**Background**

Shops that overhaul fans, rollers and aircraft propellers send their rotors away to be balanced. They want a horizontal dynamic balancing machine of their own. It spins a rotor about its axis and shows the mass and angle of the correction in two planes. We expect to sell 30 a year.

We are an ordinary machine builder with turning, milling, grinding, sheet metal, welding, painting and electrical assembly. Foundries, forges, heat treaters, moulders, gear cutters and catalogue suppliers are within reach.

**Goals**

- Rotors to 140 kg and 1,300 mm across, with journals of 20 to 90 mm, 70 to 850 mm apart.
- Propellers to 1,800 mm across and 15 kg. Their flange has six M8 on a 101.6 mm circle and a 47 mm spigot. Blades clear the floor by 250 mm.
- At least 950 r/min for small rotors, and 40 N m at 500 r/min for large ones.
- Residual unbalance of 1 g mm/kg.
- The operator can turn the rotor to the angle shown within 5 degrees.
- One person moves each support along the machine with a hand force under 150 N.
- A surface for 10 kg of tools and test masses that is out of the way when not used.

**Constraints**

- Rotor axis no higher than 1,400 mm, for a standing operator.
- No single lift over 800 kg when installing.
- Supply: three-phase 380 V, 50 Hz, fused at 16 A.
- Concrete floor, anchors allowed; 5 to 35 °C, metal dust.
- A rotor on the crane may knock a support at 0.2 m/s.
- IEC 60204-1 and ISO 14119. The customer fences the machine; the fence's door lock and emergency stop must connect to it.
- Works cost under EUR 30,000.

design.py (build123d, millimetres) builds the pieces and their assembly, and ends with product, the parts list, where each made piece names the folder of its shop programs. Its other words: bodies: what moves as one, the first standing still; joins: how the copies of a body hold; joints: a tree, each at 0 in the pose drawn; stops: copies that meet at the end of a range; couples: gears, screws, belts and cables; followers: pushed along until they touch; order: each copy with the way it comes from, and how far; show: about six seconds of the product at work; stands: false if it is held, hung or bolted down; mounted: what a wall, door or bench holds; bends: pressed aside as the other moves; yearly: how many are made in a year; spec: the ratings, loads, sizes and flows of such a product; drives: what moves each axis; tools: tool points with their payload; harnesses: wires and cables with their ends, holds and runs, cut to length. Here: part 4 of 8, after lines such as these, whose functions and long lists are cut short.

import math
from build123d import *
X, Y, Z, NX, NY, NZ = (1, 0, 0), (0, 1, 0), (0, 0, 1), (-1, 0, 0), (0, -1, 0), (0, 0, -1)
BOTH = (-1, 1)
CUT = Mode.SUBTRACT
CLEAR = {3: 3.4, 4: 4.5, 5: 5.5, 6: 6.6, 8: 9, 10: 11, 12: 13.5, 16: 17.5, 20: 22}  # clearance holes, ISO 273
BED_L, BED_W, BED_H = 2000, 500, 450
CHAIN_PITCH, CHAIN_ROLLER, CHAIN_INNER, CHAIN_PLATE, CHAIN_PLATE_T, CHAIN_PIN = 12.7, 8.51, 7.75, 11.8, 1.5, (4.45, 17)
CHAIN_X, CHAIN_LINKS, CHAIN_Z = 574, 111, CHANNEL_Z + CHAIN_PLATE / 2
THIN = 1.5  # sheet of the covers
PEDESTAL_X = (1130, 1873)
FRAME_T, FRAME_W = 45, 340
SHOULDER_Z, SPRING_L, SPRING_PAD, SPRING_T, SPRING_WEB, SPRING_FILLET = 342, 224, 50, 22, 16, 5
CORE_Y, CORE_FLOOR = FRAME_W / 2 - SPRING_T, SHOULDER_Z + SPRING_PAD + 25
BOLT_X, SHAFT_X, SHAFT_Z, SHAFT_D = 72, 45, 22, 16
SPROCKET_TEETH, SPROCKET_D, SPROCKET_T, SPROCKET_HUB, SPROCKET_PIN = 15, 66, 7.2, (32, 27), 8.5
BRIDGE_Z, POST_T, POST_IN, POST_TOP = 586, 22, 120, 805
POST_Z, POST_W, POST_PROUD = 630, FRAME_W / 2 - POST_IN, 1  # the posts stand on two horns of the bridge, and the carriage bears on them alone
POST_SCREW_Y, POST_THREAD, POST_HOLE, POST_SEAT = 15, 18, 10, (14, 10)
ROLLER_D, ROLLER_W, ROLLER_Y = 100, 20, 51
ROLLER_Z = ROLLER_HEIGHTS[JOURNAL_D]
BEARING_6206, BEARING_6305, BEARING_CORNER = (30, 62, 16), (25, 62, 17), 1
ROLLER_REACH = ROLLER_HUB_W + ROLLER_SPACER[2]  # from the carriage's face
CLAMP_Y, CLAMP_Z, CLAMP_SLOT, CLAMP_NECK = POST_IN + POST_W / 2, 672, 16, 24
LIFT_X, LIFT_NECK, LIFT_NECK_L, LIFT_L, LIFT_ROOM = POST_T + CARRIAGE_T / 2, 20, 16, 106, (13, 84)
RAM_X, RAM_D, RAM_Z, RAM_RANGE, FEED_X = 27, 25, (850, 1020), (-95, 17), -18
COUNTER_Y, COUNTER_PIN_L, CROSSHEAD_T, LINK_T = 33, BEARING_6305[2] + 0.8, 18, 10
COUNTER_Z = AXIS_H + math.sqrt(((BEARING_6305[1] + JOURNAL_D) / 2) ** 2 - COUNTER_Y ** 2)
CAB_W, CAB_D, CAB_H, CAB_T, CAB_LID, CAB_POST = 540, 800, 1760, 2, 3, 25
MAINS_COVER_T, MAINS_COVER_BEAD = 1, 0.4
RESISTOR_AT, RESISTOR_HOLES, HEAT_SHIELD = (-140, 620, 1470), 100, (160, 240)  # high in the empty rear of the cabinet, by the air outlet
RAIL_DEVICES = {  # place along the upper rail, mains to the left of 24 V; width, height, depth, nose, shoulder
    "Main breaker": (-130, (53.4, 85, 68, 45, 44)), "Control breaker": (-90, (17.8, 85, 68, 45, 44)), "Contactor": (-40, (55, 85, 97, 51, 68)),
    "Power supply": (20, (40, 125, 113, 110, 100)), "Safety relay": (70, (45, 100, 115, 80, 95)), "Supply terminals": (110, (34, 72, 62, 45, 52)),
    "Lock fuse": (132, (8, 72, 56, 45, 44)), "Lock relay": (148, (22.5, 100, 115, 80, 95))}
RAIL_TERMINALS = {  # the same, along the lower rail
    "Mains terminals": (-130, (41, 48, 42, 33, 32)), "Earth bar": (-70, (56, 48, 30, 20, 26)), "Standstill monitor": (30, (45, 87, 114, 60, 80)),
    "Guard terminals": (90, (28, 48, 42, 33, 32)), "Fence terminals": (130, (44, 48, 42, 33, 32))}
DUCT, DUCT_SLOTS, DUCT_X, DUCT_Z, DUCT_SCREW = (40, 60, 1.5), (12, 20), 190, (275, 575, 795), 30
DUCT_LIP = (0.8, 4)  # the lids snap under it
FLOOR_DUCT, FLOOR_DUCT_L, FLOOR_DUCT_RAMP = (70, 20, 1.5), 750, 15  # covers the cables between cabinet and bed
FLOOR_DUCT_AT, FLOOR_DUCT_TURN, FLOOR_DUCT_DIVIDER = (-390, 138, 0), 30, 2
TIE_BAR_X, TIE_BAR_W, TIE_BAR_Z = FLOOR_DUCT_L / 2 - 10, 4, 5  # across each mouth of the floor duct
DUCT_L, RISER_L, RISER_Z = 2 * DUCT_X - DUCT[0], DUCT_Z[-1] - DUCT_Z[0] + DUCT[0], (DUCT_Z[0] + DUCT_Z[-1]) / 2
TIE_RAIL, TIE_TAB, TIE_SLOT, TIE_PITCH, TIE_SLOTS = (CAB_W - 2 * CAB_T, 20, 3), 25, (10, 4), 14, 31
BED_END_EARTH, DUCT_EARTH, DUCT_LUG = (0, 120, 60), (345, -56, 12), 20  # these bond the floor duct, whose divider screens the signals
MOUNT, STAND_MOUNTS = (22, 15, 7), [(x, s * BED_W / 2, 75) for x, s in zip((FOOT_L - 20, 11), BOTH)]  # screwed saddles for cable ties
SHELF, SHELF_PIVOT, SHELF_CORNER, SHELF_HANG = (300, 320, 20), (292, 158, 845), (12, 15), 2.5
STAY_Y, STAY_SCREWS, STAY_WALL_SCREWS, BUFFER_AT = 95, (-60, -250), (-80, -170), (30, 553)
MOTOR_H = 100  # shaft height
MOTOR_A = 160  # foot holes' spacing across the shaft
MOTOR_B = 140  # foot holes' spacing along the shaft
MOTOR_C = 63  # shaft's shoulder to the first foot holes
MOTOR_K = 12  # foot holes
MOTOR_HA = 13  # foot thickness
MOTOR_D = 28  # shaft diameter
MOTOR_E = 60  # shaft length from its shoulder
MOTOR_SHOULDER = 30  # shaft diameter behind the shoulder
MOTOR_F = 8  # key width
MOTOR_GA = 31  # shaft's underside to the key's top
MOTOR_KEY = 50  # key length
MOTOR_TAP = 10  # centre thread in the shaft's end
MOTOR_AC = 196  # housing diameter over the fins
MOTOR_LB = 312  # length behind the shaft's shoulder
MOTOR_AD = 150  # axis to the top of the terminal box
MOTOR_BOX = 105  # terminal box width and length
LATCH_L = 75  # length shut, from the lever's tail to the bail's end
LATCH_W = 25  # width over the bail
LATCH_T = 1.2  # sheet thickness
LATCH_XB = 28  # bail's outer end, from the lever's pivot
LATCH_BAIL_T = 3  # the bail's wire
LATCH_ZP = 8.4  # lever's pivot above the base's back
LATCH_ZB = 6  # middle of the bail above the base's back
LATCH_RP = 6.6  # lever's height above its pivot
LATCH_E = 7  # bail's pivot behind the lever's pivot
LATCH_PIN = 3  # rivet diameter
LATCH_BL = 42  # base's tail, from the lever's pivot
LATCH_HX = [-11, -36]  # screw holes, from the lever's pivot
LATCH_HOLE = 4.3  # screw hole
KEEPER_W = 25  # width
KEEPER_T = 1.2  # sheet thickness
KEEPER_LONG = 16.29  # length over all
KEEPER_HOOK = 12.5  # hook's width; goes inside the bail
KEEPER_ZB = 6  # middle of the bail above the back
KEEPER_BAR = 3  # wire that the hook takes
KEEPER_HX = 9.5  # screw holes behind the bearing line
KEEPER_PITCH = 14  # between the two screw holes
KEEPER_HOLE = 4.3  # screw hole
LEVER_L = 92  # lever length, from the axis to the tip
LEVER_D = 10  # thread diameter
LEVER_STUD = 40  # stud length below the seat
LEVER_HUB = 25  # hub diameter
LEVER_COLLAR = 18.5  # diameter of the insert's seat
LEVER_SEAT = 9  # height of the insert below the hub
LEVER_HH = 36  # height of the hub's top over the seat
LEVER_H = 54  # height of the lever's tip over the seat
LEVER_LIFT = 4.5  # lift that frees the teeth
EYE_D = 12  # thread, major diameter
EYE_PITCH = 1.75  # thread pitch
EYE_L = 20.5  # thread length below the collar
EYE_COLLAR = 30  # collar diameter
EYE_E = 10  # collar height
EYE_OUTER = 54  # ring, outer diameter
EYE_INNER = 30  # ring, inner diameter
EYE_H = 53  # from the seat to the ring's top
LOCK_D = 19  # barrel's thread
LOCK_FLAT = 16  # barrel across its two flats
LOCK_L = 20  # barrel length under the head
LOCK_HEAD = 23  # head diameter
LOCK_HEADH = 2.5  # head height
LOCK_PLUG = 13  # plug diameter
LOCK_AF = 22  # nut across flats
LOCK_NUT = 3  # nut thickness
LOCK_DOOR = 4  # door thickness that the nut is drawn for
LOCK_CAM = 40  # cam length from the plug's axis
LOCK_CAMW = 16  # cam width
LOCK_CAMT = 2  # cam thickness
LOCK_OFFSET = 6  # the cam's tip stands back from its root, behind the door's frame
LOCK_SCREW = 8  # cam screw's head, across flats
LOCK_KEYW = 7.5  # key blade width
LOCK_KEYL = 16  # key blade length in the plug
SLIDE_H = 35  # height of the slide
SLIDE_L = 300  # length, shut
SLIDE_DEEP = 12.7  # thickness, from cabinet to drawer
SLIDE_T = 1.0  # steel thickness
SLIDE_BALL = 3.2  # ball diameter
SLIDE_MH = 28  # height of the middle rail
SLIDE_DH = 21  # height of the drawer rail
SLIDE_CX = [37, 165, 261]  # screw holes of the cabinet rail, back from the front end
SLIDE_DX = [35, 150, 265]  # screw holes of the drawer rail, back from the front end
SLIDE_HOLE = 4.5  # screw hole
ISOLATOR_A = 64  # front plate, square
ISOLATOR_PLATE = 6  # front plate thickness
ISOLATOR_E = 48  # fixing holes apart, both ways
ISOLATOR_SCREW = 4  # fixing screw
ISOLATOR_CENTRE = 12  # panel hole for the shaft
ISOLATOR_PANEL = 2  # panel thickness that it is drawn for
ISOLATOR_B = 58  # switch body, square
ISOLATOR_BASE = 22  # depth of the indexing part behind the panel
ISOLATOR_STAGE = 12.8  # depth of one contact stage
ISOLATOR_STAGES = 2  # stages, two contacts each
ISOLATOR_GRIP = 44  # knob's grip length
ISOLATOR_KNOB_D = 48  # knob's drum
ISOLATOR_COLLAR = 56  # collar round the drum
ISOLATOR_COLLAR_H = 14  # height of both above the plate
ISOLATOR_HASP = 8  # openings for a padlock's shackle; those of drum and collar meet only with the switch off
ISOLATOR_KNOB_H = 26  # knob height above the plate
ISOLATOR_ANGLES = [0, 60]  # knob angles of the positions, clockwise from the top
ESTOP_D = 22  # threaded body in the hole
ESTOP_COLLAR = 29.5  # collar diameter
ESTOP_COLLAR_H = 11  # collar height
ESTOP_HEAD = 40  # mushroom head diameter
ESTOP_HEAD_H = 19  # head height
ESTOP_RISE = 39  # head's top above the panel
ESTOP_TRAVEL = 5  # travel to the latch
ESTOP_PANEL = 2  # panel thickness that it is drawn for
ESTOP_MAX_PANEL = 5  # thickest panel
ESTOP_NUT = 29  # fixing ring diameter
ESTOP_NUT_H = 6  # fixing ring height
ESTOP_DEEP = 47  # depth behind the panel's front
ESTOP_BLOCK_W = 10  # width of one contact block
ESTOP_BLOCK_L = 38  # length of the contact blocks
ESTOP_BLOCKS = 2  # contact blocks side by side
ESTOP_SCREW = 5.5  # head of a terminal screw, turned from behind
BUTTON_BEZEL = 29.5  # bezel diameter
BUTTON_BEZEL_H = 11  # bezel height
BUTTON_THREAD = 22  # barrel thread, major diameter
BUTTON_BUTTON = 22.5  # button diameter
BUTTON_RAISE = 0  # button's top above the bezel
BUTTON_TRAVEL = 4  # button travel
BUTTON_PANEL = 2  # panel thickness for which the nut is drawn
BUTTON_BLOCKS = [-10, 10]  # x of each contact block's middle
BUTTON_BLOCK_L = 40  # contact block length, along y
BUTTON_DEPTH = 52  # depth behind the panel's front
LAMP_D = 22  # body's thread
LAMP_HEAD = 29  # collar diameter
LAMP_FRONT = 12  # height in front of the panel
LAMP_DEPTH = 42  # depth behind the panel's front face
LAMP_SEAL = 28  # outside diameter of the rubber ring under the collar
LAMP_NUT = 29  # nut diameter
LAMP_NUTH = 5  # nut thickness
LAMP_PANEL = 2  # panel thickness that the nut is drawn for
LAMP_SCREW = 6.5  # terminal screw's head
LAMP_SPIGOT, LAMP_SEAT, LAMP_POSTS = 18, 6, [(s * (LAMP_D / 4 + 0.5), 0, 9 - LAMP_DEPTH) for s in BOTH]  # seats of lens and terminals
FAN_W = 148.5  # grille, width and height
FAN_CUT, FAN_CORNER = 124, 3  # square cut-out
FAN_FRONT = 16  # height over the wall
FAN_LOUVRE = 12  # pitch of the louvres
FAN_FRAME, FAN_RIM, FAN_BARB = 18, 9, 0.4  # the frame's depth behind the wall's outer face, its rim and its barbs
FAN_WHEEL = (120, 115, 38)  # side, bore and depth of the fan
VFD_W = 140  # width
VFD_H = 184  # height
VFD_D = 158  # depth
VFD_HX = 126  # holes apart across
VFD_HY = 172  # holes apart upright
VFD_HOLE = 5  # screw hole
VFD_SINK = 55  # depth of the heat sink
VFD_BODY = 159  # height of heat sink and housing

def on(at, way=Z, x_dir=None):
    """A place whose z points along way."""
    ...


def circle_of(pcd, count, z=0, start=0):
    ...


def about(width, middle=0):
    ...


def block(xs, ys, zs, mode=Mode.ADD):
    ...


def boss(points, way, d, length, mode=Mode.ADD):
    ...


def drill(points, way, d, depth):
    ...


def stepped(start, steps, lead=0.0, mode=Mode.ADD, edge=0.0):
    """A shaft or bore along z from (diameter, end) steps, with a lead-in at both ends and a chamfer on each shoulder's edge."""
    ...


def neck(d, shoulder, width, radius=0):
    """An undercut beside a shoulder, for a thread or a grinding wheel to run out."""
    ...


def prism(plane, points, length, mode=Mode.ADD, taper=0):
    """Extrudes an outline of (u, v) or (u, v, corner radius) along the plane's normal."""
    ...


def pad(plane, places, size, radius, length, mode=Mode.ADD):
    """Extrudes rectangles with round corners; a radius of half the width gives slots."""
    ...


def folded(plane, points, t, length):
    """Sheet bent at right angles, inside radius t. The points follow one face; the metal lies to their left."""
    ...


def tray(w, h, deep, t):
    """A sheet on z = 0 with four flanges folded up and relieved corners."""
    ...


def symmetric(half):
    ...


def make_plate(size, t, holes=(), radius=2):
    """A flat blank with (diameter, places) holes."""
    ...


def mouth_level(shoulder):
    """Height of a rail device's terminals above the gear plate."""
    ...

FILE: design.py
def make_rail_device(name):
    _, (wide, high, deep, nose, shoulder) = (RAIL_DEVICES | RAIL_TERMINALS)[name]
    with BuildPart() as device:
        block(about(wide), about(high), (2, shoulder + 7.5))
        block(about(wide), about(nose), (2, deep + 7.5))
        block(about(wide), about(32), (2, 7.5), CUT)
        block(about(wide), about(35.2), (6.3, 7.5), CUT)
        for s in BOTH:  # terminal mouths
            block(about(0.8 * wide), about(16, s * high / 2), about(5, mouth_level(shoulder)), CUT)
    return device.part


def cover_catches(mode):
    """The beads of the mains cover, or their grooves in the terminal block."""
    _, (wide, _, deep, nose, _) = RAIL_TERMINALS["Mains terminals"]
    for s in BOTH:
        block(about(wide), about(2 * MAINS_COVER_BEAD, s * nose / 2), (deep - 1.5, deep), mode)


def make_mains_terminals():
    with BuildPart() as terminals:
        add(make_rail_device("Mains terminals"))
        cover_catches(CUT)
    return terminals.part


def make_mains_cover():
    _, (wide, _, deep, nose, _) = RAIL_TERMINALS["Mains terminals"]
    with BuildPart() as cover:  # over the screws that stay live with the main switch off
        block(about(wide), about(nose + 2 * MAINS_COVER_T), (deep - 1.5, deep + 7.5 + MAINS_COVER_T))
        block(about(wide), about(nose), (deep - 1.5, deep + 7.5), CUT)
        cover_catches(Mode.ADD)
    return cover.part


def duct_catch(section):
    """Half the width inside the walls and inside the lips, and the height under the lips."""
    wide, high, wall = section
    return wide / 2 - wall, wide / 2 - wall - DUCT_LIP[0], high - DUCT_LIP[1]


def make_duct(length):
    (wide, high, wall), (slot, pitch) = DUCT, DUCT_SLOTS
    edge, lip, neck = duct_catch(DUCT)
    with BuildPart() as duct:
        prism(Plane.YZ.offset(-length / 2), symmetric([(wide / 2, 0), (wide / 2, high), (lip, high), (lip, neck), (edge, neck), (edge, wall)]), length)
        with Locations((0, 0, high / 2 + 10)):
            with GridLocations(pitch, 0, length // pitch - 1, 1):
                Box(slot, wide, high, mode=CUT)
        drill([(s * (length / 2 - DUCT_SCREW), 0, 0) for s in BOTH], Z, CLEAR[4], wall)
    return duct.part


def make_riser_duct(s):
    with BuildPart() as duct:  # its fingers are broken out where the other ducts meet it
        add(make_duct(RISER_L))
        for z in DUCT_Z:
            block(about(DUCT[0], z - RISER_Z), (s * DUCT[0], 0), (10, DUCT[1]), CUT)
    return duct.part


def make_floor_duct():
    (wide, high, wall), (edge, lip, neck) = FLOOR_DUCT, duct_catch(FLOOR_DUCT)
    toe = wide / 2 + FLOOR_DUCT_RAMP
    section = symmetric([(toe, 0), (toe, wall), (wide / 2, high), (lip, high), (lip, neck), (edge, neck), (edge, wall)])
    with BuildPart() as duct:  # signals on one side of the divider, motor cable and earth on the other
        prism(Plane.YZ.offset(-FLOOR_DUCT_L / 2), section, FLOOR_DUCT_L)
        block(about(FLOOR_DUCT_L), about(wall, FLOOR_DUCT_DIVIDER), (0, high))
        block(about(DUCT_LUG, DUCT_EARTH[0]), about(DUCT_LUG, DUCT_EARTH[1]), (0, DUCT_EARTH[2]))
        drill([DUCT_EARTH], NZ, 6, DUCT_EARTH[2])
        for s in BOTH:
            block(about(TIE_BAR_W, s * TIE_BAR_X), about(wide), (TIE_BAR_Z - wall, TIE_BAR_Z))
    return duct.part


def make_duct_lid(length, section=DUCT):
    wide, high, wall = section
    edge, lip, neck = duct_catch(section)
    hook = [(lip, high), (lip, neck), (edge, neck), (edge, neck - 3), (lip, neck - 5), (lip - wall, neck - 5), (lip - wall, high)]
    with BuildPart() as lid:
        prism(Plane.YZ.offset(-length / 2), symmetric([(wide / 2, high + wall), (wide / 2, high), *hook]), length)
    return lid.part


def cross_rail():
    """A strip whose tabs are welded to the cabinet's sides."""
    long, wide, t = TIE_RAIL
    folded(Plane.XZ.offset(-wide / 2), [(-long / 2, TIE_TAB), (-long / 2, -t / 2), (long / 2, -t / 2), (long / 2, TIE_TAB)], t, wide)


def make_tie_rail():
    with BuildPart() as rail:
        cross_rail()
        with BuildSketch():
            with GridLocations(TIE_PITCH, 0, TIE_SLOTS, 1):
                Rectangle(*TIE_SLOT, rotation=90)
        extrude(amount=TIE_RAIL[2], both=True, mode=CUT)
    return rail.part


def make_resistor_rail():
    with BuildPart() as rail:
        cross_rail()
        drill([(RESISTOR_AT[0], 0, -TIE_RAIL[2] / 2)], Z, 5, TIE_RAIL[2])
    return rail.part


def make_heat_shield():
    return make_plate(HEAT_SHIELD, THIN, [(CLEAR[5], [(0, s * RESISTOR_HOLES) for s in BOTH])], 4)


def make_tie_mount():
    long, wide, high = MOUNT
    with BuildPart() as mount:
        pad(Plane.XY, [(0, 0)], (long, wide), 2, high)
        block((4.5, 9.5), about(wide), (2, 4), CUT)
        with Locations((0, 0, high)):
            CounterBoreHole(CLEAR[4] / 2, 4, high - 2)
    return mount.part


def make_braking_resistor():
    with BuildPart() as resistor:
        block(about(60), about(2 * RESISTOR_HOLES + 20), (0, 2))
        block(about(60), about(2 * RESISTOR_HOLES - 20), (0, 30))
        drill([(0, s * RESISTOR_HOLES, 0) for s in BOTH], Z, CLEAR[5], 2)
    return resistor.part


def make_shelf():
    long, deep, rim = SHELF
    with BuildPart() as shelf:  # its y runs down
        tray(long, deep, rim, CAB_T)
        drill([(s * STAY_Y, SHELF_CORNER[1] - deep / 2 - z, 0) for s in BOTH for z in STAY_SCREWS], Z, CLEAR[5], CAB_T)
    return shelf.part


def make_stay_rail():
    wall = CAB_W / 2 - SHELF_PIVOT[0]
    with BuildPart() as rail:
        block((wall, wall + 3), about(24), (STAY_WALL_SCREWS[1] - 15, -28))
        prism(Plane.XZ.offset(6.2), [(wall, -28), (-7, -18), (-7, 7, 6), (7, 7, 6), (7, -20), (wall, -65)], 4)
        boss([(0, -7, 0)], Y, 6, 14)
        boss([(0, 6.2, 0)], Y, 10, 2)
        drill([(wall, 0, z) for z in STAY_WALL_SCREWS], X, CLEAR[5], 3)
    return rail.part


def make_stay_arm():
    face = SHELF_CORNER[0] - CAB_T
    with BuildPart() as arm:
        block((-6, face), about(12), (STAY_SCREWS[1] - 30, 8))
        drill([(0, -6, 0)], Y, 6.1, 12)
        drill([(face, 0, z) for z in STAY_SCREWS], NX, 5, 12)
    return arm.part


def make_shelf_buffer():
    hang = math.radians(SHELF_HANG)
    reach = SHELF_PIVOT[0] - CAB_W / 2 + (SHELF_CORNER[0] - CAB_T) / math.cos(hang) + (SHELF_PIVOT[2] - BUFFER_AT[1] - 5) * math.tan(hang)
    with BuildPart() as buffer:
        stepped(-6, [(5, 0), (14, reach)], 1)
    return buffer.part


# ---------------------------------------------------------------- catalogue units

def motor_helper(part):
    return part.moved(Plane(origin=(0, 0, MOTOR_H), x_dir=(0, 1, 0), z_dir=(1, 0, 0)).location)  # drawn upright, then laid on its feet


def make_motor_housing():
    front, back = -0.14 * MOTOR_AC, -MOTOR_LB + 0.4 * MOTOR_AC  # the finned part
    with BuildPart() as housing:
        with Locations((0, 0, front)):
            Cylinder(MOTOR_AC * 0.44, front - back, align=(Align.CENTER, Align.CENTER, Align.MAX))
            Cylinder(MOTOR_AC * 0.48, MOTOR_AC * 0.12, align=(Align.CENTER, Align.CENTER, Align.MAX))  # front shield
            Cylinder(MOTOR_AC * 0.46, MOTOR_AC * 0.09, align=(Align.CENTER, Align.CENTER, Align.MIN))
            Cylinder(MOTOR_AC * 0.2, -front - 1, align=(Align.CENTER, Align.CENTER, Align.MIN))  # bearing seat
        long = MOTOR_B + 3 * MOTOR_K
        with Locations((0, -MOTOR_H, -MOTOR_C - MOTOR_B / 2)):
            with Locations((MOTOR_A / 2 + 1.4 * MOTOR_K, 0, 0)):
                Box(MOTOR_A / 2 + 1.4 * MOTOR_K - 0.26 * MOTOR_AC, MOTOR_HA, long, align=(Align.MAX, Align.MIN, Align.CENTER))  # feet
            with Locations((-MOTOR_A / 2 - 1.4 * MOTOR_K, 0, 0)):
                Box(MOTOR_A / 2 + 1.4 * MOTOR_K - 0.26 * MOTOR_AC, MOTOR_HA, long, align=(Align.MIN, Align.MIN, Align.CENTER))
            with Locations((0.3 * MOTOR_AC, 0, 0), (-0.3 * MOTOR_AC, 0, 0)):
                Box(0.08 * MOTOR_AC, MOTOR_H - 0.25 * MOTOR_AC, long, align=(Align.CENTER, Align.MIN, Align.CENTER))
        with Locations(*[Location((x, -MOTOR_H, z), (90, 0, 0)) for x in (-MOTOR_A / 2, MOTOR_A / 2) for z in (-MOTOR_C, -MOTOR_C - MOTOR_B)]):
            Cylinder(MOTOR_K / 2, 3 * MOTOR_HA, mode=Mode.SUBTRACT)
        with Locations((0, MOTOR_AD - 1, front - MOTOR_BOX * 0.62)):
            Box(MOTOR_BOX, MOTOR_AD - MOTOR_AC * 0.4, MOTOR_BOX, align=(Align.CENTER, Align.MAX, Align.CENTER))  # terminal box
        with Locations((0, MOTOR_AD - 4, front - MOTOR_BOX * 0.62)):
            Box(MOTOR_BOX + 4, 8, MOTOR_BOX + 4)  # its lid
            with GridLocations(MOTOR_BOX - 10, 0.1, 2, 1):
                with Locations((0, 4, MOTOR_BOX / 2 - 5), (0, 4, 5 - MOTOR_BOX / 2)):
                    Box(6, 2, 6, mode=Mode.SUBTRACT)  # screws, sunk
        with Locations(Location((-MOTOR_BOX / 2, (MOTOR_AD + MOTOR_AC / 2) / 2 - 4, front - MOTOR_BOX * 0.62), (0, 90, 0))):
            Cylinder(MOTOR_AD * 0.08, 6)  # cable entry
        Cylinder(MOTOR_SHOULDER / 2 + 0.1, 3 * MOTOR_LB, mode=Mode.SUBTRACT)
        with Locations((0, 0, (front + back) / 2)):
            Cylinder(0.22 * MOTOR_AC + 0.5, (front - back) / 2 + 6, mode=Mode.SUBTRACT)  # the rotor's room
        with BuildSketch(Plane.XY.offset(front)):
            with PolarLocations(MOTOR_AC * 0.45, 36):
                Rectangle(MOTOR_AC * 0.1, MOTOR_AC * 0.018)
        extrude(amount=back - front)  # cooling fins
    return motor_helper(housing.part)


def make_motor_cowl():
    with BuildPart() as cowl:
        with Locations((0, 0, -MOTOR_LB)):
            Cylinder(MOTOR_AC / 2, MOTOR_AC * 0.4, align=(Align.CENTER, Align.CENTER, Align.MIN))
        fillet(cowl.edges().group_by(Axis.Z)[0], MOTOR_AC * 0.05)
        with Locations((0, 0, 3 - MOTOR_LB)):
            Cylinder(MOTOR_AC * 0.47, MOTOR_AC, align=(Align.CENTER, Align.CENTER, Align.MIN), mode=Mode.SUBTRACT)
        with BuildSketch(Plane.XY.offset(-MOTOR_LB)):
            for k in (0.36, 0.3, 0.24, 0.18, 0.12):
                Circle(MOTOR_AC * (k + 0.018))
                Circle(MOTOR_AC * (k - 0.018), mode=Mode.SUBTRACT)
            with PolarLocations(0, 3):
                Rectangle(MOTOR_AC, MOTOR_AC * 0.04, mode=Mode.SUBTRACT)  # spokes
        extrude(amount=4, mode=Mode.SUBTRACT)  # air grille
    return motor_helper(cowl.part)


def make_motor_shaft():
    with BuildPart() as shaft:
        Cylinder(MOTOR_SHOULDER / 2, MOTOR_LB - 0.1 * MOTOR_AC, align=(Align.CENTER, Align.CENTER, Align.MAX))
        Cylinder(MOTOR_D / 2, MOTOR_E, align=(Align.CENTER, Align.CENTER, Align.MIN))
        chamfer(shaft.edges().group_by(Axis.Z)[-1], MOTOR_D * 0.05)
        with Locations((0, MOTOR_GA - MOTOR_D / 2, MOTOR_E / 2)):
            Box(MOTOR_F, MOTOR_D / 2, MOTOR_KEY, align=(Align.CENTER, Align.MAX, Align.CENTER))  # key
        with Locations((0, 0, MOTOR_E)):
            Cylinder(MOTOR_TAP / 2, 4 * MOTOR_TAP, mode=Mode.SUBTRACT)
        with Locations((0, 0, 0.13 * MOTOR_AC - MOTOR_LB / 2)):
            Cylinder(0.22 * MOTOR_AC, MOTOR_LB / 2 - 0.27 * MOTOR_AC)  # rotor
        with Locations((0, 0, -MOTOR_LB + 0.2 * MOTOR_AC)):
            Cylinder(MOTOR_AC * 0.1, MOTOR_AC * 0.16)  # fan
            with PolarLocations(MOTOR_AC * 0.22, 7):
                Box(MOTOR_AC * 0.28, 3, MOTOR_AC * 0.16)
    return motor_helper(shaft.part)


def make_latch_base():
    lever = LATCH_W - 2 * LATCH_BAIL_T - 2  # width over the lever
    wide = lever - 2 * LATCH_T - 0.3
    ear = LATCH_RP - LATCH_T - 0.3
    with BuildPart() as base:
        with Locations(((ear - LATCH_BL) / 2, 0, LATCH_T / 2)):
            Box(LATCH_BL + ear, wide, LATCH_T)
        fillet(base.edges().filter_by(Axis.Z).group_by(Axis.X)[0], wide / 3)
        with BuildSketch(Plane.XZ):  # two ears, bent up, carry the pivot
            with Locations((0, LATCH_ZP)):
                Circle(ear)
            with Locations((0, LATCH_ZP / 2)):
                Rectangle(2 * ear, LATCH_ZP)
        extrude(amount=wide / 2, both=True)
        with Locations((0, 0, LATCH_T + 50)):
            Box(3 * ear, wide - 2 * LATCH_T, 100, mode=Mode.SUBTRACT)
        with Locations(*[(x, 0, LATCH_T) for x in LATCH_HX]):
            Hole(LATCH_HOLE / 2)
        with Locations(Location((0, 0, LATCH_ZP), (90, 0, 0))):
            Cylinder(LATCH_PIN / 2, lever + 1.4)  # the rivet
        for side in (-1, 1):
            with Locations(Location((0, side * (lever / 2 + 0.4), LATCH_ZP), (90, 0, 0))):
                Cylinder(LATCH_PIN * 0.8, 0.6)
    return base.part

def make_latch_lever():
    wire = LATCH_BAIL_T
    wide = LATCH_W - 2 * wire - 2
    top = LATCH_ZP + LATCH_RP
    tail = LATCH_XB - LATCH_L
    with BuildPart() as lever:
        with BuildSketch(Plane.XZ):  # the flanges, deep at the pivots
            with Locations((0, LATCH_ZP)):
                Circle(LATCH_RP)
            with Locations((-LATCH_E, LATCH_ZB)):
                Circle(wire / 2 + LATCH_T)
            with Locations((0.72 * tail, top - LATCH_T)):
                Circle(LATCH_T)
            make_hull()
        extrude(amount=wide / 2, both=True)
        with Locations((tail / 2, 0, top - LATCH_T - 50)):
            Box(4 * LATCH_L, wide - 2 * LATCH_T, 100, mode=Mode.SUBTRACT)
        with Locations((50, 0, top)):
            Box(100, wide - 2 * LATCH_T, 4 * LATCH_T, mode=Mode.SUBTRACT)
        with BuildSketch(Plane.XZ):  # the finger tab, bent up a little
            Polygon((0.7 * tail, top - LATCH_T), (0.85 * tail, top - LATCH_T), (tail, top + LATCH_T), (tail, top + 2 * LATCH_T), (0.85 * tail, top), (0.7 * tail, top), align=None)
        extrude(amount=wide / 2, both=True)
        fillet(lever.edges().filter_by(Axis.Z).group_by(Axis.X)[0], wide / 7)
        with Locations(Location((0, 0, LATCH_ZP), (90, 0, 0))):
            Cylinder(LATCH_PIN / 2 + 0.05, 2 * wide, mode=Mode.SUBTRACT)
        with Locations(Location((-LATCH_E, 0, LATCH_ZB), (90, 0, 0))):
            Cylinder(wire / 2 + 0.05, 2 * wide, mode=Mode.SUBTRACT)
    return lever.part


def make_latch_bail():
    wire = LATCH_BAIL_T
    y = (LATCH_W - LATCH_BAIL_T) / 2
    back = -LATCH_E - wire / 2
    with BuildPart() as bail:
        with BuildLine():
            path = FilletPolyline((back, -y, LATCH_ZB), (LATCH_XB - LATCH_BAIL_T / 2, -y, LATCH_ZB), (LATCH_XB - LATCH_BAIL_T / 2, y, LATCH_ZB), (back, y, LATCH_ZB),
                radius=1.3 * wire)
        with BuildSketch(Plane((back, -y, LATCH_ZB), x_dir=(0, 1, 0), z_dir=(1, 0, 0))):
            Circle(wire / 2)
        sweep(path=path)
        for side in (-1, 1):  # the ends turn in, through the lever's flanges
            with Locations(Location((-LATCH_E, side * (LATCH_W / 2 - wire - 1 - LATCH_T + y) / 2, LATCH_ZB), (90, 0, 0))):
                Cylinder(wire / 2, y - (LATCH_W / 2 - wire - 1 - LATCH_T))
    return bail.part


def make_keeper_plate():
    rear = KEEPER_LONG - KEEPER_T
    top = KEEPER_ZB + 0.75 * KEEPER_BAR  # where the hook starts to curl over the bail
    with BuildPart() as plate:
        with Locations(((rear + 0.2) / 2, 0, KEEPER_T / 2)):
            Box(rear - 0.2, KEEPER_W, KEEPER_T)
        fillet(plate.edges().filter_by(Axis.Z), 1.5 * KEEPER_T)
        with BuildSketch(Plane.XZ):  # the hook, bent up from the plate
            with Locations((-KEEPER_T / 2, top / 2 + KEEPER_T / 2)):
                Rectangle(KEEPER_T, top - KEEPER_T)
            with Locations((0, KEEPER_T)):
                Circle(KEEPER_T)
            with Locations((KEEPER_BAR, top)):
                Circle(KEEPER_BAR + KEEPER_T)
                Circle(KEEPER_BAR, mode=Mode.SUBTRACT)
            with Locations((KEEPER_BAR + 50, top)):
                Rectangle(100, 6 * KEEPER_BAR, mode=Mode.SUBTRACT)
            with Locations((KEEPER_BAR / 2, top - 1.5 * KEEPER_BAR)):
                Rectangle(KEEPER_BAR, 3 * KEEPER_BAR, mode=Mode.SUBTRACT)
            with Locations((KEEPER_T, KEEPER_T / 2)):
                Rectangle(2 * KEEPER_T, KEEPER_T)
        extrude(amount=KEEPER_HOOK / 2, both=True)
        with Locations((KEEPER_HX, -KEEPER_PITCH / 2, KEEPER_T), (KEEPER_HX, KEEPER_PITCH / 2, KEEPER_T)):
            Hole(KEEPER_HOLE / 2)
    return plate.part


def make_lever_insert():
    low = Align.CENTER, Align.CENTER, Align.MIN
    with BuildPart() as insert:
        Cylinder(LEVER_COLLAR / 2, LEVER_SEAT, align=low)
        chamfer(insert.edges().group_by(Axis.Z)[0], 0.5)
        Cylinder(0.31 * LEVER_HUB, LEVER_SEAT + 0.3 * LEVER_HH, align=low)  # toothed part, inside the hub
        with Locations((0, 0, LEVER_SEAT)):
            Cylinder(0.12 * LEVER_HUB, 0.95 * LEVER_HH - LEVER_SEAT, align=low)  # screw that holds the lever
        with Locations((0, 0, 0.88 * LEVER_HH)):
            Cylinder(0.23 * LEVER_HUB, 0.1 * LEVER_HH, align=low)
        with Locations((0, 0, 0.98 * LEVER_HH)):
            Box(0.5 * LEVER_HUB, 0.07 * LEVER_HUB, 0.1 * LEVER_HH, mode=Mode.SUBTRACT)  # screwdriver slot
        with Locations((0, 0, -LEVER_STUD)):
            Cone(0.4 * LEVER_D, LEVER_D / 2, 0.1 * LEVER_D, align=low)
        with Locations((0, 0, 0.1 * LEVER_D - LEVER_STUD)):
            Cylinder(LEVER_D / 2, LEVER_STUD - 0.1 * LEVER_D, align=low)
    return insert.part


def make_lever_lever():
    low = Align.CENTER, Align.CENTER, Align.MIN
    with BuildPart() as lever:
        # the arm: ovals from the hub up to the tip
        for x, z, w, h in [(0, 0.7 * LEVER_HH, 0.62, 0.5), (0.3 * LEVER_L, 0.86 * LEVER_HH, 0.54, 0.42), (0.65 * LEVER_L, LEVER_H - 0.42 * LEVER_HUB, 0.64, 0.44),
            (LEVER_L, LEVER_H - 0.2 * LEVER_HUB, 0.68, 0.4)]:
            with BuildSketch(Plane((x, 0, z), x_dir=(0, 1, 0), z_dir=(1, 0, 0))):
                Ellipse(w * LEVER_HUB / 2, h * LEVER_HUB / 2)
        loft()
        fillet(lever.edges().group_by(Axis.X)[-1], 0.1 * LEVER_HUB)
        with Locations((0, 0, LEVER_SEAT)):
            Cone(LEVER_HUB / 2, 0.44 * LEVER_HUB, LEVER_HH - LEVER_SEAT, align=low)
        fillet(lever.edges().filter_by(GeomType.CIRCLE).group_by(Axis.Z)[-1], 0.08 * LEVER_HUB)
        with Locations((0, 0, LEVER_SEAT)):
            Cylinder(0.31 * LEVER_HUB + 0.1, 0.3 * LEVER_HH + 0.3, align=low, mode=Mode.SUBTRACT)
        Cylinder(0.12 * LEVER_HUB + 0.1, LEVER_HH, align=low, mode=Mode.SUBTRACT)
        with Locations((0, 0, 0.88 * LEVER_HH - LEVER_LIFT - 2.5)):  # room for the lift, the pressed spring and the screw's head
            Cylinder(0.23 * LEVER_HUB + 0.15, LEVER_HH, align=low, mode=Mode.SUBTRACT)
    return lever.part


def make_eye_bolt():
    wire = (EYE_OUTER - EYE_INNER) / 2
    middle = EYE_H - EYE_OUTER / 2
    with BuildPart() as bolt:
        Cylinder(EYE_D / 2, EYE_L, align=(Align.CENTER, Align.CENTER, Align.MAX))
        chamfer(bolt.faces().sort_by(Axis.Z)[0].edges(), EYE_PITCH * 0.6)
        # the collar rises as a cone into the ring
        Cylinder(EYE_COLLAR / 2, 0.45 * EYE_E, align=(Align.CENTER, Align.CENTER, Align.MIN))
        with Locations((0, 0, 0.45 * EYE_E)):
            Cone(0.49 * EYE_COLLAR, 0.28 * wire, 0.55 * EYE_E, align=(Align.CENTER, Align.CENTER, Align.MIN))
        with Locations(Location((0, 0, middle), (90, 0, 0))):
            Torus(EYE_OUTER / 2 - wire / 2, wire / 2)
    return bolt.part


def make_lock_barrel():
    with BuildPart() as barrel:
        Cylinder(LOCK_D / 2, LOCK_L, align=(Align.CENTER, Align.CENTER, Align.MAX))
        Box(LOCK_D, LOCK_FLAT, 2 * LOCK_L, mode=Mode.INTERSECT)
        Cylinder(LOCK_HEAD / 2, LOCK_HEADH, align=(Align.CENTER, Align.CENTER, Align.MIN))
        chamfer(barrel.edges().group_by(Axis.Z)[-1], 0.4 * LOCK_HEADH)
        Cylinder(LOCK_PLUG / 2 + 0.05, 3 * LOCK_L, mode=Mode.SUBTRACT)
    return barrel.part


def make_lock_plug():
    root = -LOCK_L - 0.2  # the cam's near side
    with BuildPart() as plug:
        with Locations((0, 0, LOCK_HEADH)):
            Cylinder(LOCK_PLUG / 2, LOCK_HEADH + LOCK_L + 0.2, align=(Align.CENTER, Align.CENTER, Align.MAX))
            Box(2.3, LOCK_KEYW + 0.3, 2 * LOCK_KEYL + 1, mode=Mode.SUBTRACT)  # keyway
        with BuildSketch(Plane.XY.offset(root - LOCK_CAMT)):
            Circle(LOCK_CAMW / 2)
            Rectangle(LOCK_CAMW / 2 + 4, LOCK_CAMW, align=(Align.MIN, Align.CENTER))
        extrude(amount=LOCK_CAMT)
        with Locations((LOCK_CAMW / 2 + 2, 0, root)):  # the step of an offset cam
            Box(LOCK_CAMT, LOCK_CAMW, LOCK_OFFSET + LOCK_CAMT, align=(Align.MIN, Align.CENTER, Align.MAX))
        with Locations((LOCK_CAMW / 2 + 2, 0, root - LOCK_OFFSET)):
            Box(LOCK_CAM - LOCK_CAMW / 2 - 2, LOCK_CAMW, LOCK_CAMT, align=(Align.MIN, Align.CENTER, Align.MAX))
        fillet(plug.edges().filter_by(Axis.Z).group_by(Axis.X)[-1], 3)
        with BuildSketch(Plane.XY.offset(root - 5.5)):
            RegularPolygon(LOCK_SCREW / 2, 6, major_radius=False)
        extrude(amount=5.5 - LOCK_CAMT)  # the cam's screw
    return plug.part


def make_lock_nut():
    with BuildPart() as nut:
        with BuildSketch(Plane.XY.offset(-LOCK_DOOR - LOCK_NUT)):
            RegularPolygon(LOCK_AF / 2, 6, major_radius=False)
            Circle(LOCK_D / 2 + 0.05, mode=Mode.SUBTRACT)
        extrude(amount=LOCK_NUT)
    return nut.part


def slide_helper(height, web, lip, turned, back, front):
    low = min(web, lip)
    with BuildPart() as rail:
        with BuildSketch(Plane.YZ.offset(back)):
            with Locations((0, low)):
                Rectangle(height, abs(lip - web), align=(Align.CENTER, Align.MIN))
            with Locations((0, low + (SLIDE_T if web < lip else -SLIDE_T))):
                Rectangle(height - 2 * SLIDE_T - 2 * turned, abs(lip - web), align=(Align.CENTER, Align.MIN), mode=Mode.SUBTRACT)
            with Locations((0, (web + lip) / 2)):
                Rectangle(height - 2 * SLIDE_T, abs(lip - web) - 2 * SLIDE_T, mode=Mode.SUBTRACT)  # the edges turn in over the balls
        extrude(amount=front - back)
        fillet(rail.edges().filter_by(Axis.X).group_by(Axis.Z)[0 if web < lip else -1], SLIDE_T)
    return rail.part


def make_slide_cabinet_rail():
    with BuildPart() as rail:
        add(slide_helper(SLIDE_H, 0, SLIDE_DEEP - 1.8, 1.5, -SLIDE_L, 0))
        with Locations(*[Location((-SLIDE_L / 2, s * (SLIDE_H + SLIDE_MH - 2 * SLIDE_T) / 4, 7.6), (0, 90, 0)) for s in (-1, 1)]):
            Cylinder(SLIDE_BALL / 2 + 0.05, SLIDE_L + 1, mode=Mode.SUBTRACT)  # the balls' tracks
        with Locations((-SLIDE_L + SLIDE_T / 2, 0, 0)):
            Box(SLIDE_T, SLIDE_H / 3, SLIDE_DEEP - 3, align=(Align.CENTER, Align.CENTER, Align.MIN))  # the stop at the back
        with Locations(*[(-x, 0, SLIDE_T) for x in SLIDE_CX]):
            Hole(SLIDE_HOLE / 2)
        with BuildSketch():
            with Locations(*[(-x - 16, 0) for x in SLIDE_CX[:2]]):
                SlotOverall(10, SLIDE_HOLE, rotation=90)
        extrude(amount=SLIDE_T, mode=Mode.SUBTRACT)  # to set the height
    return rail.part


def make_slide_middle_rail():
    with BuildPart() as rail:
        add(slide_helper(SLIDE_MH, 3.4, SLIDE_DEEP - 1.4, 1.5, 3 - SLIDE_L, -1))
        with Locations(*[(-x, 0, 4) for x in SLIDE_CX]):
            Hole(5)  # lets the cabinet's screws through
        with Locations(*[Location((-0.74 * SLIDE_L, s * (SLIDE_H + SLIDE_MH - 2 * SLIDE_T) / 4, 7.6), (0, 90, 0)) for s in (-1, 1)]):
            Cylinder(SLIDE_BALL / 2, 0.44 * SLIDE_L)
        with Locations(*[Location((-0.26 * SLIDE_L, s * (SLIDE_MH + SLIDE_DH - 2 * SLIDE_T) / 4, 7.6), (0, 90, 0)) for s in (-1, 1)]):
            Cylinder(SLIDE_BALL / 2, 0.44 * SLIDE_L)  # the inner rows
    return rail.part


def make_slide_drawer_rail():
    with BuildPart() as rail:
        add(slide_helper(SLIDE_DH, SLIDE_DEEP, 5.2, 0, 3 - SLIDE_L, 0))
        with Locations(*[Location((-SLIDE_L / 2, s * (SLIDE_MH + SLIDE_DH - 2 * SLIDE_T) / 4, 7.6), (0, 90, 0)) for s in (-1, 1)]):
            Cylinder(SLIDE_BALL / 2 + 0.05, SLIDE_L + 1, mode=Mode.SUBTRACT)
        with Locations(*[(-x, 0, SLIDE_DEEP) for x in SLIDE_DX]):
            Hole(SLIDE_HOLE / 2)
    return rail.part


def make_isolator_plate():
    with BuildPart() as plate:
        with Locations((0, 0, ISOLATOR_PLATE / 2)):
            Box(ISOLATOR_A, ISOLATOR_A, ISOLATOR_PLATE)
        fillet(plate.edges().filter_by(Axis.Z), 3)
        fillet(plate.edges().group_by(Axis.Z)[-1], 1)
        with Locations((0, 0, ISOLATOR_PLATE)):
            boss([(0, 0, 0)], Z, ISOLATOR_COLLAR, ISOLATOR_COLLAR_H)
            drill([(0, 0, -1.5)], Z, ISOLATOR_KNOB_D + 1, ISOLATOR_KNOB_H)  # the knob's seat
            block(about(ISOLATOR_A), about(ISOLATOR_HASP), (2, 2 + ISOLATOR_HASP), CUT)  # windows for two padlocks
            for a in ISOLATOR_ANGLES:  # a mark for each position
                with Locations(Rot(0, 0, -a) * Pos(0, ISOLATOR_COLLAR / 2 - 1, ISOLATOR_COLLAR_H)):
                    Box(1, 3, 0.8, mode=Mode.SUBTRACT)
        Cylinder(ISOLATOR_CENTRE / 2 - 1, 4 * ISOLATOR_PLATE, mode=Mode.SUBTRACT)
        with GridLocations(ISOLATOR_E, ISOLATOR_E, 2, 2):
            Cylinder(ISOLATOR_SCREW / 2 + 0.1, 4 * ISOLATOR_PLATE, mode=Mode.SUBTRACT)
            with Locations((0, 0, ISOLATOR_PLATE)):
                Cylinder(ISOLATOR_SCREW + 0.1, 5, mode=Mode.SUBTRACT)
    return plate.part


def make_isolator_body():
    with BuildPart() as body:
        with Locations((0, 0, -ISOLATOR_PANEL - ISOLATOR_BASE / 2)):
            Box(ISOLATOR_B, ISOLATOR_B, ISOLATOR_BASE)
        fillet(body.edges().filter_by(Axis.Z), 4)
        for k in range(ISOLATOR_STAGES):
            z = -ISOLATOR_PANEL - ISOLATOR_BASE - k * ISOLATOR_STAGE
            with BuildSketch(Plane.XY.offset(z)):
                RectangleRounded(ISOLATOR_B - 3, ISOLATOR_B - 3, 2)
            extrude(amount=-0.6)
            with BuildSketch(Plane.XY.offset(z - 0.6)):
                RectangleRounded(ISOLATOR_B, ISOLATOR_B - 3, 2)
            extrude(amount=0.6 - ISOLATOR_STAGE)
            with Locations(*[(x * ISOLATOR_B / 2, y * ISOLATOR_B / 4, z - ISOLATOR_STAGE / 2) for x in (-1, 1) for y in (-1, 1)]):
                Box(9, 0.2 * ISOLATOR_B, ISOLATOR_STAGE - 2.6, mode=Mode.SUBTRACT)  # room for the wires
            with Locations(*[Location((x * (ISOLATOR_B / 2 - 3), y * ISOLATOR_B / 4, z - ISOLATOR_STAGE / 2), (0, 90, 0)) for x in (-1, 1) for y in (-1, 1)]):
                Cylinder(ISOLATOR_STAGE / 2 - 1.8, 3)  # terminal screws
        with BuildSketch(Plane.XY.offset(-ISOLATOR_PANEL - ISOLATOR_BASE - ISOLATOR_STAGES * ISOLATOR_STAGE)):
            RectangleRounded(ISOLATOR_B - 6, ISOLATOR_B - 6, 3)
        extrude(amount=-2)
        with Locations((0, 0, -ISOLATOR_PANEL)):
            Cylinder(ISOLATOR_CENTRE / 2 - 2, 2 * ISOLATOR_PLATE + 1, mode=Mode.SUBTRACT)  # the shaft's socket
            with GridLocations(ISOLATOR_E, ISOLATOR_E, 2, 2):
                Cylinder(ISOLATOR_SCREW / 2, 24, mode=Mode.SUBTRACT)  # threads for the fixing screws, 12 deep
    return body.part


def make_isolator_shroud():
    front = -ISOLATOR_PANEL - ISOLATOR_BASE
    back = front - ISOLATOR_STAGES * ISOLATOR_STAGE - 2
    with BuildPart() as shroud:  # clips over the terminals, which stay live with the switch off
        block(about(ISOLATOR_B + 4), about(ISOLATOR_B + 1), (back - 2, front))
        block(about(ISOLATOR_B), about(ISOLATOR_B - 3), (back, front), CUT)
        for s in BOTH:  # slots for the wires
            block(about(2 * ISOLATOR_B), about(7, s * ISOLATOR_B / 4), (back + 3, front), CUT)
    return shroud.part


def make_isolator_knob():
    with BuildPart() as knob:
        boss([(0, 0, ISOLATOR_PLATE + ISOLATOR_COLLAR_H)], NZ, ISOLATOR_KNOB_D, ISOLATOR_COLLAR_H + 1.3)
        for s in BOTH:  # a shackle goes down a notch and out through the collar's window
            block(about(2 * ISOLATOR_HASP + 2, s * ISOLATOR_KNOB_D / 2), about(ISOLATOR_HASP), (ISOLATOR_PLATE + 1, ISOLATOR_PLATE + ISOLATOR_COLLAR_H), CUT)
        with BuildSketch(Plane.XY.offset(ISOLATOR_PLATE + 3)):
            SlotOverall(ISOLATOR_GRIP, 0.27 * ISOLATOR_KNOB_D, rotation=90)
        extrude(amount=ISOLATOR_KNOB_H - 3, taper=3)
        fillet(knob.edges().group_by(Axis.Z)[-1], 1)
        with Locations((0, 0.3 * ISOLATOR_GRIP, ISOLATOR_PLATE + ISOLATOR_KNOB_H)):
            Box(1.2, 0.3 * ISOLATOR_GRIP, 0.8, mode=Mode.SUBTRACT)  # pointer line
        with Locations((0, 0, -ISOLATOR_PANEL / 2)):
            Cylinder(ISOLATOR_CENTRE / 2 - 2.1, 2 * ISOLATOR_PLATE + ISOLATOR_PANEL)  # shaft into the switch
    return knob.part


def make_estop_body():
    with BuildPart() as body:
        Cylinder(ESTOP_COLLAR / 2, ESTOP_COLLAR_H, align=(Align.CENTER, Align.CENTER, Align.MIN))
        fillet(body.edges().group_by(Axis.Z)[-1], 1.2)
        Cylinder(ESTOP_D / 2, ESTOP_MAX_PANEL + ESTOP_NUT_H + 2, rotation=(180, 0, 0), align=(Align.CENTER, Align.CENTER, Align.MIN))
        with Locations((0, 0, ESTOP_COLLAR_H)):
            Cylinder(0.41 * ESTOP_D + 0.15, 2 * ESTOP_TRAVEL + 2, mode=Mode.SUBTRACT)  # the head's stem slides here
    return body.part


def make_estop_head():
    with BuildPart() as head:
        with Locations((0, 0, ESTOP_RISE - ESTOP_HEAD_H / 2)):
            Cylinder(ESTOP_HEAD / 2, ESTOP_HEAD_H)
        fillet(head.edges().group_by(Axis.Z)[-1], 0.5 * ESTOP_HEAD_H)
        fillet(head.edges().group_by(Axis.Z)[0], 1.5)
        with Locations((0, 0, ESTOP_COLLAR_H - 0.8)):
            Cylinder(0.41 * ESTOP_D, ESTOP_RISE - ESTOP_COLLAR_H - 2, align=(Align.CENTER, Align.CENTER, Align.MIN))
        with BuildSketch(Plane.XY.offset(ESTOP_RISE)):  # arrows that show the way to turn
            for a, tip in zip((0, 120, 240), circle_of(0.38 * ESTOP_HEAD, 3)):
                SlotArc(CenterArc((0, 0), 0.19 * ESTOP_HEAD, a, 60), 0.035 * ESTOP_HEAD)
                with Locations(Location(tip, (0, 0, a + 30))):
                    RegularPolygon(0.07 * ESTOP_HEAD, 3)
        extrude(amount=-0.7, mode=Mode.SUBTRACT)
    return head.part


def make_estop_nut():
    with BuildPart() as nut:
        with Locations((0, 0, -ESTOP_PANEL - ESTOP_NUT_H / 2)):
            Cylinder(ESTOP_NUT / 2, ESTOP_NUT_H)
            with PolarLocations(ESTOP_NUT / 2, 12):
                Cylinder(0.05 * ESTOP_NUT, ESTOP_NUT_H, mode=Mode.SUBTRACT)
            Cylinder(ESTOP_D / 2, ESTOP_NUT_H, mode=Mode.SUBTRACT)
    return nut.part


def make_estop_contacts():
    top = -ESTOP_MAX_PANEL - ESTOP_NUT_H - 2
    with BuildPart() as contacts:
        with Locations((0, 0, top - 3)):
            Box(ESTOP_COLLAR, ESTOP_COLLAR, 6)  # coupling on the body's end
        fillet(contacts.edges().filter_by(Axis.Z), 2)
        with Locations((0, 0, (top - 6 - ESTOP_DEEP) / 2)):
            with GridLocations(ESTOP_BLOCK_W, 0, ESTOP_BLOCKS, 1):
                Box(ESTOP_BLOCK_W - 0.3, ESTOP_BLOCK_L, ESTOP_DEEP + top - 6)
        with GridLocations(ESTOP_BLOCK_W, ESTOP_BLOCK_L, ESTOP_BLOCKS, 2):
            with Locations((0, 0, 8 - ESTOP_DEEP)):
                Box(4.5, 12, 4.5, mode=Mode.SUBTRACT)  # the wire goes in at the block's end
        with GridLocations(ESTOP_BLOCK_W, ESTOP_BLOCK_L - 10, ESTOP_BLOCKS, 2):
            with Locations((0, 0, -ESTOP_DEEP)):
                Cylinder(ESTOP_SCREW / 2 + 0.5, 6, mode=Mode.SUBTRACT)
            with Locations((0, 0, 2.2 - ESTOP_DEEP)):
                Cylinder(ESTOP_SCREW / 2, 2.4)  # terminal screw, sunk
            with Locations((0, 0, 1 - ESTOP_DEEP)):
                Box(ESTOP_SCREW, 1, 1.6, mode=Mode.SUBTRACT)
    return contacts.part


def make_button_barrel():
    with BuildPart() as barrel:
        with Locations((0, 0, BUTTON_BEZEL_H / 2)):
            Cylinder(BUTTON_BEZEL / 2, BUTTON_BEZEL_H)
        chamfer(barrel.edges().sort_by(Axis.Z)[-1], 2.2)
        with Locations((0, 0, -9)):
            Cylinder(BUTTON_THREAD / 2, 18)
        with Locations((0, 0, 1)):
            Cylinder(BUTTON_BUTTON / 2 + 0.15, 20, align=(Align.CENTER, Align.CENTER, Align.MIN), mode=Mode.SUBTRACT)
        with Locations((0, BUTTON_THREAD / 2, -0.8)):
            Box(3, 2.4, 1.6)  # key for the notch in the panel
    return barrel.part


def make_button_button():
    with BuildPart() as button:
        with Locations((0, 0, 1.2 + BUTTON_TRAVEL)):
            Cylinder(BUTTON_BUTTON / 2, BUTTON_BEZEL_H + BUTTON_RAISE - 1.2 - BUTTON_TRAVEL, align=(Align.CENTER, Align.CENTER, Align.MIN))
        fillet(button.edges().sort_by(Axis.Z)[-1], 0.8)
    return button.part


def make_button_nut():
    with BuildPart() as nut:
        with BuildSketch(Plane.XY.offset(-BUTTON_PANEL)):
            Circle(14)
            with PolarLocations(14, 12):
                Circle(1, mode=Mode.SUBTRACT)  # grips for the ring spanner
            Circle(BUTTON_THREAD / 2 + 0.05, mode=Mode.SUBTRACT)
        extrude(amount=-5)
    return nut.part


def make_button_blocks():
    with BuildPart() as blocks:
        with BuildSketch(Plane.XY.offset(-14)):
            RectangleRounded(30, BUTTON_BLOCK_L, 2)  # collar that clips on the barrel
        extrude(amount=-10)
        with Locations((0, 0, -14)):
            Cylinder(BUTTON_THREAD / 2 + 0.05, 8, mode=Mode.SUBTRACT)
        with Locations(*[(x, 0, -12 - BUTTON_DEPTH / 2) for x in BUTTON_BLOCKS]):
            Box(9.6, BUTTON_BLOCK_L - 2, BUTTON_DEPTH - 24)
        with Locations(*[(x, s * (BUTTON_BLOCK_L / 2 - 6), -BUTTON_DEPTH) for x in BUTTON_BLOCKS for s in (-1, 1)]):
            Cylinder(3.3, 8, mode=Mode.SUBTRACT)  # terminal screws
        with Locations(*[(x, s * (BUTTON_BLOCK_L / 2 - 6), -BUTTON_DEPTH + 3) for x in BUTTON_BLOCKS for s in (-1, 1)]):
            Cylinder(2.8, 2.4)
            Box(6, 0.8, 1.2, align=(Align.CENTER, Align.CENTER, Align.MAX), mode=Mode.SUBTRACT)
    return blocks.part


def make_lamp_body():
    with BuildPart() as body:
        Cylinder(LAMP_HEAD / 2, 0.25 * LAMP_FRONT, align=(Align.CENTER, Align.CENTER, Align.MIN))
        Cylinder(LAMP_D / 2, LAMP_DEPTH, align=(Align.CENTER, Align.CENTER, Align.MAX))
        neck(LAMP_SEAL, 0, 1)
        with Locations((-LAMP_D / 2 - 1, 0, -LAMP_DEPTH), (LAMP_D / 2 + 1, 0, -LAMP_DEPTH)):  # a bay for each terminal, with a wall between
            Box(LAMP_D, 0.62 * LAMP_D, 9, align=(Align.CENTER, Align.CENTER, Align.MIN), mode=Mode.SUBTRACT)
        drill([(0, 0, -LAMP_SEAT)], Z, LAMP_SPIGOT, LAMP_FRONT)
        with Locations(*LAMP_POSTS):  # clamping plates and slotted screws
            Box(LAMP_SCREW, 0.55 * LAMP_D, 1, align=(Align.CENTER, Align.CENTER, Align.MAX))
            Cylinder(LAMP_SCREW / 2 - 0.25, 4, align=(Align.CENTER, Align.CENTER, Align.MAX))
            with Locations((0, 0, -4)):
                Box(LAMP_SCREW, 0.8, 2.4, mode=CUT)
    return body.part


def make_lamp_lens():
    with BuildPart() as lens:
        with Locations((0, 0, 0.25 * LAMP_FRONT)):
            Cylinder(LAMP_HEAD / 2 - 1, 0.75 * LAMP_FRONT, align=(Align.CENTER, Align.CENTER, Align.MIN))
        fillet(lens.edges().group_by(Axis.Z)[-1], 0.3 * LAMP_FRONT)
        stepped(-LAMP_SEAT, [(LAMP_SPIGOT, 0.25 * LAMP_FRONT)])
    return lens.part


def make_lamp_nut():
    with BuildPart() as nut:
        with Locations((0, 0, -LAMP_PANEL)):
            Cylinder(LAMP_NUT / 2, LAMP_NUTH, align=(Align.CENTER, Align.CENTER, Align.MAX))
            Cylinder(LAMP_D / 2 + 0.05, LAMP_NUTH, align=(Align.CENTER, Align.CENTER, Align.MAX), mode=Mode.SUBTRACT)
        with Locations((0, 0, -LAMP_PANEL - LAMP_NUTH / 2)):
            with PolarLocations(LAMP_NUT / 2 + 0.5, 12):  # finger grips
                Cylinder(1.5, LAMP_NUTH, mode=Mode.SUBTRACT)
    return nut.part


def make_vent_filter():
    body, clear = FAN_CUT - 0.4, FAN_CUT - 2 * FAN_RIM
    barb = [(body / 2 - 1, -CAB_T), (FAN_CUT / 2 + FAN_BARB, -CAB_T), (body / 2 - 1, -FAN_FRAME)]
    with BuildPart() as grille:
        block(about(FAN_W), about(FAN_W), (0, FAN_FRONT))
        chamfer(grille.edges().group_by(Axis.Z)[-1], FAN_FRONT * 0.4)
        pad(Plane.XY.offset(-FAN_FRAME), [(0, 0)], (body, body), FAN_CORNER, FAN_FRAME)
        for s in BOTH:  # it snaps in behind the wall
            prism(Plane.XZ.offset(-FAN_RIM), [(s * x, z) for x, z in barb], 2 * FAN_RIM)
        block(about(clear), about(clear), (-FAN_FRAME, FAN_FRONT / 2), CUT)
        with GridLocations(0, FAN_LOUVRE, 1, clear // FAN_LOUVRE):
            Box(clear, FAN_LOUVRE / 2, 2 * FAN_FRONT, mode=CUT)
    return grille.part


def make_axial_fan(side, bore, deep):
    with BuildPart() as fan:
        add(make_plate((side, side), deep, [(bore, [(0, 0)])]))
        boss([(0, 0, 0)], Z, 0.4 * bore, deep)
        with PolarLocations(0, 2, 45, 180):  # struts
            Box(side, 0.05 * bore, 0.1 * deep, align=(Align.CENTER, Align.CENTER, Align.MIN))
        with PolarLocations(0.32 * bore, 7):  # blades
            with Locations(Pos(0, 0, 0.55 * deep) * Rot(35, 0, 0)):
                Box(0.3 * bore, 0.015 * bore, 0.7 * deep)
    return fan.part


def make_filter_fan():
    with BuildPart() as fan:
        add(make_vent_filter())
        with Locations((0, 0, -FAN_FRAME - FAN_WHEEL[2])):
            add(make_axial_fan(*FAN_WHEEL))
    return fan.part


def make_vfd_sink():
    with BuildPart() as sink:
        Box(VFD_W, VFD_H, 3, align=(Align.CENTER, Align.CENTER, Align.MIN))  # back plate
        Box(VFD_W, VFD_BODY, VFD_SINK, align=(Align.CENTER, Align.CENTER, Align.MIN))
        with Locations((0, 0, 5)):
            with GridLocations(VFD_W / 8, 1, 7, 1):
                Box(VFD_W / 14, VFD_H, VFD_SINK - 9, align=(Align.CENTER, Align.CENTER, Align.MIN), mode=Mode.SUBTRACT)  # air ways between the fins
        with GridLocations(VFD_HX, VFD_HY, 2, 2):
            Cylinder(VFD_HOLE / 2, 20, mode=Mode.SUBTRACT)
    return sink.part


def make_vfd_housing():
    high = VFD_BODY
    with BuildPart() as housing:
        with Locations((0, 0, VFD_SINK)):
            Box(VFD_W, high, VFD_D - VFD_SINK - 2, align=(Align.CENTER, Align.CENTER, Align.MIN))
        fillet(housing.edges().filter_by(Axis.Y).group_by(Axis.Z)[-1], 4)
        with Locations((0, high / 2, (VFD_SINK + VFD_D) / 2), (0, -high / 2, (VFD_SINK + VFD_D) / 2)):
            with GridLocations(VFD_W / 8, 1, 6, 1):
                Box(VFD_W / 20, 4, (VFD_D - VFD_SINK) * 0.5, mode=Mode.SUBTRACT)  # vents
        with Locations((0, high * 0.22, VFD_D - 2)):
            Box(min(VFD_W * 0.8, 70), min(high * 0.4, 90), 2, align=(Align.CENTER, Align.CENTER, Align.MIN))  # keypad
        with Locations((0, high * 0.22 + min(high * 0.1, 22), VFD_D)):
            Box(min(VFD_W * 0.6, 50), min(high * 0.1, 20), 1.5, mode=Mode.SUBTRACT)  # display
        with Locations((0, -high * 0.2, VFD_D - 2)):
            Box(VFD_W * 0.9, 1, 2, mode=Mode.SUBTRACT)  # terminal cover's edge
    return housing.part


# ---------------------------------------------------------------- places

PEDESTALS = LEFT, RIGHT = Pos(PEDESTAL_X[0], 0, BED_H) * Rot(0, 0, 180), Pos(PEDESTAL_X[1], 0, BED_H)
SHAFTS_X = (PEDESTAL_X[0] - SHAFT_X, PEDESTAL_X[1] + SHAFT_X)
SPROCKETS = [on((x, 0, BED_H + SHAFT_Z), NY) * Rot(0, 0, 180 - (x - CHAIN_X) % CHAIN_PITCH / CHAIN_PITCH * 360 / SPROCKET_TEETH) for x in SHAFTS_X]
SPRINGS = [p * on((FRAME_T / 2, s * CORE_Y, SHOULDER_Z), (0, s, 0), (-s, 0, 0)) for p in PEDESTALS for s in BOTH]
POSTS = [p * Pos(POST_T / 2, s * CLAMP_Y, POST_Z) * Rot(0, 0, 90 - 90 * s) for p in PEDESTALS for s in BOTH]
POST_SCREW_Z = [SHOULDER_Z + SPRING_L + up - POST_Z for up in (-SPRING_PAD, POST_SEAT[1])]
ROLLERS = [p * on((POST_T - ROLLER_REACH, s * ROLLER_Y, ROLLER_Z), X) for p in PEDESTALS for s in BOTH]
COUNTERS = [LEFT * on((RAM_X - CROSSHEAD_T / 2 - BEARING_6305[2] - 1, s * COUNTER_Y, COUNTER_Z), X) for s in BOTH]
NUT_KEEPERS = [p * on((FRAME_T, 0, BRIDGE_Z - LIFT_NECK_L / 2), X) for p in PEDESTALS]
CLAMPS = [p * on((0, s * CLAMP_Y, CLAMP_Z), X) for p in PEDESTALS for s in BOTH]
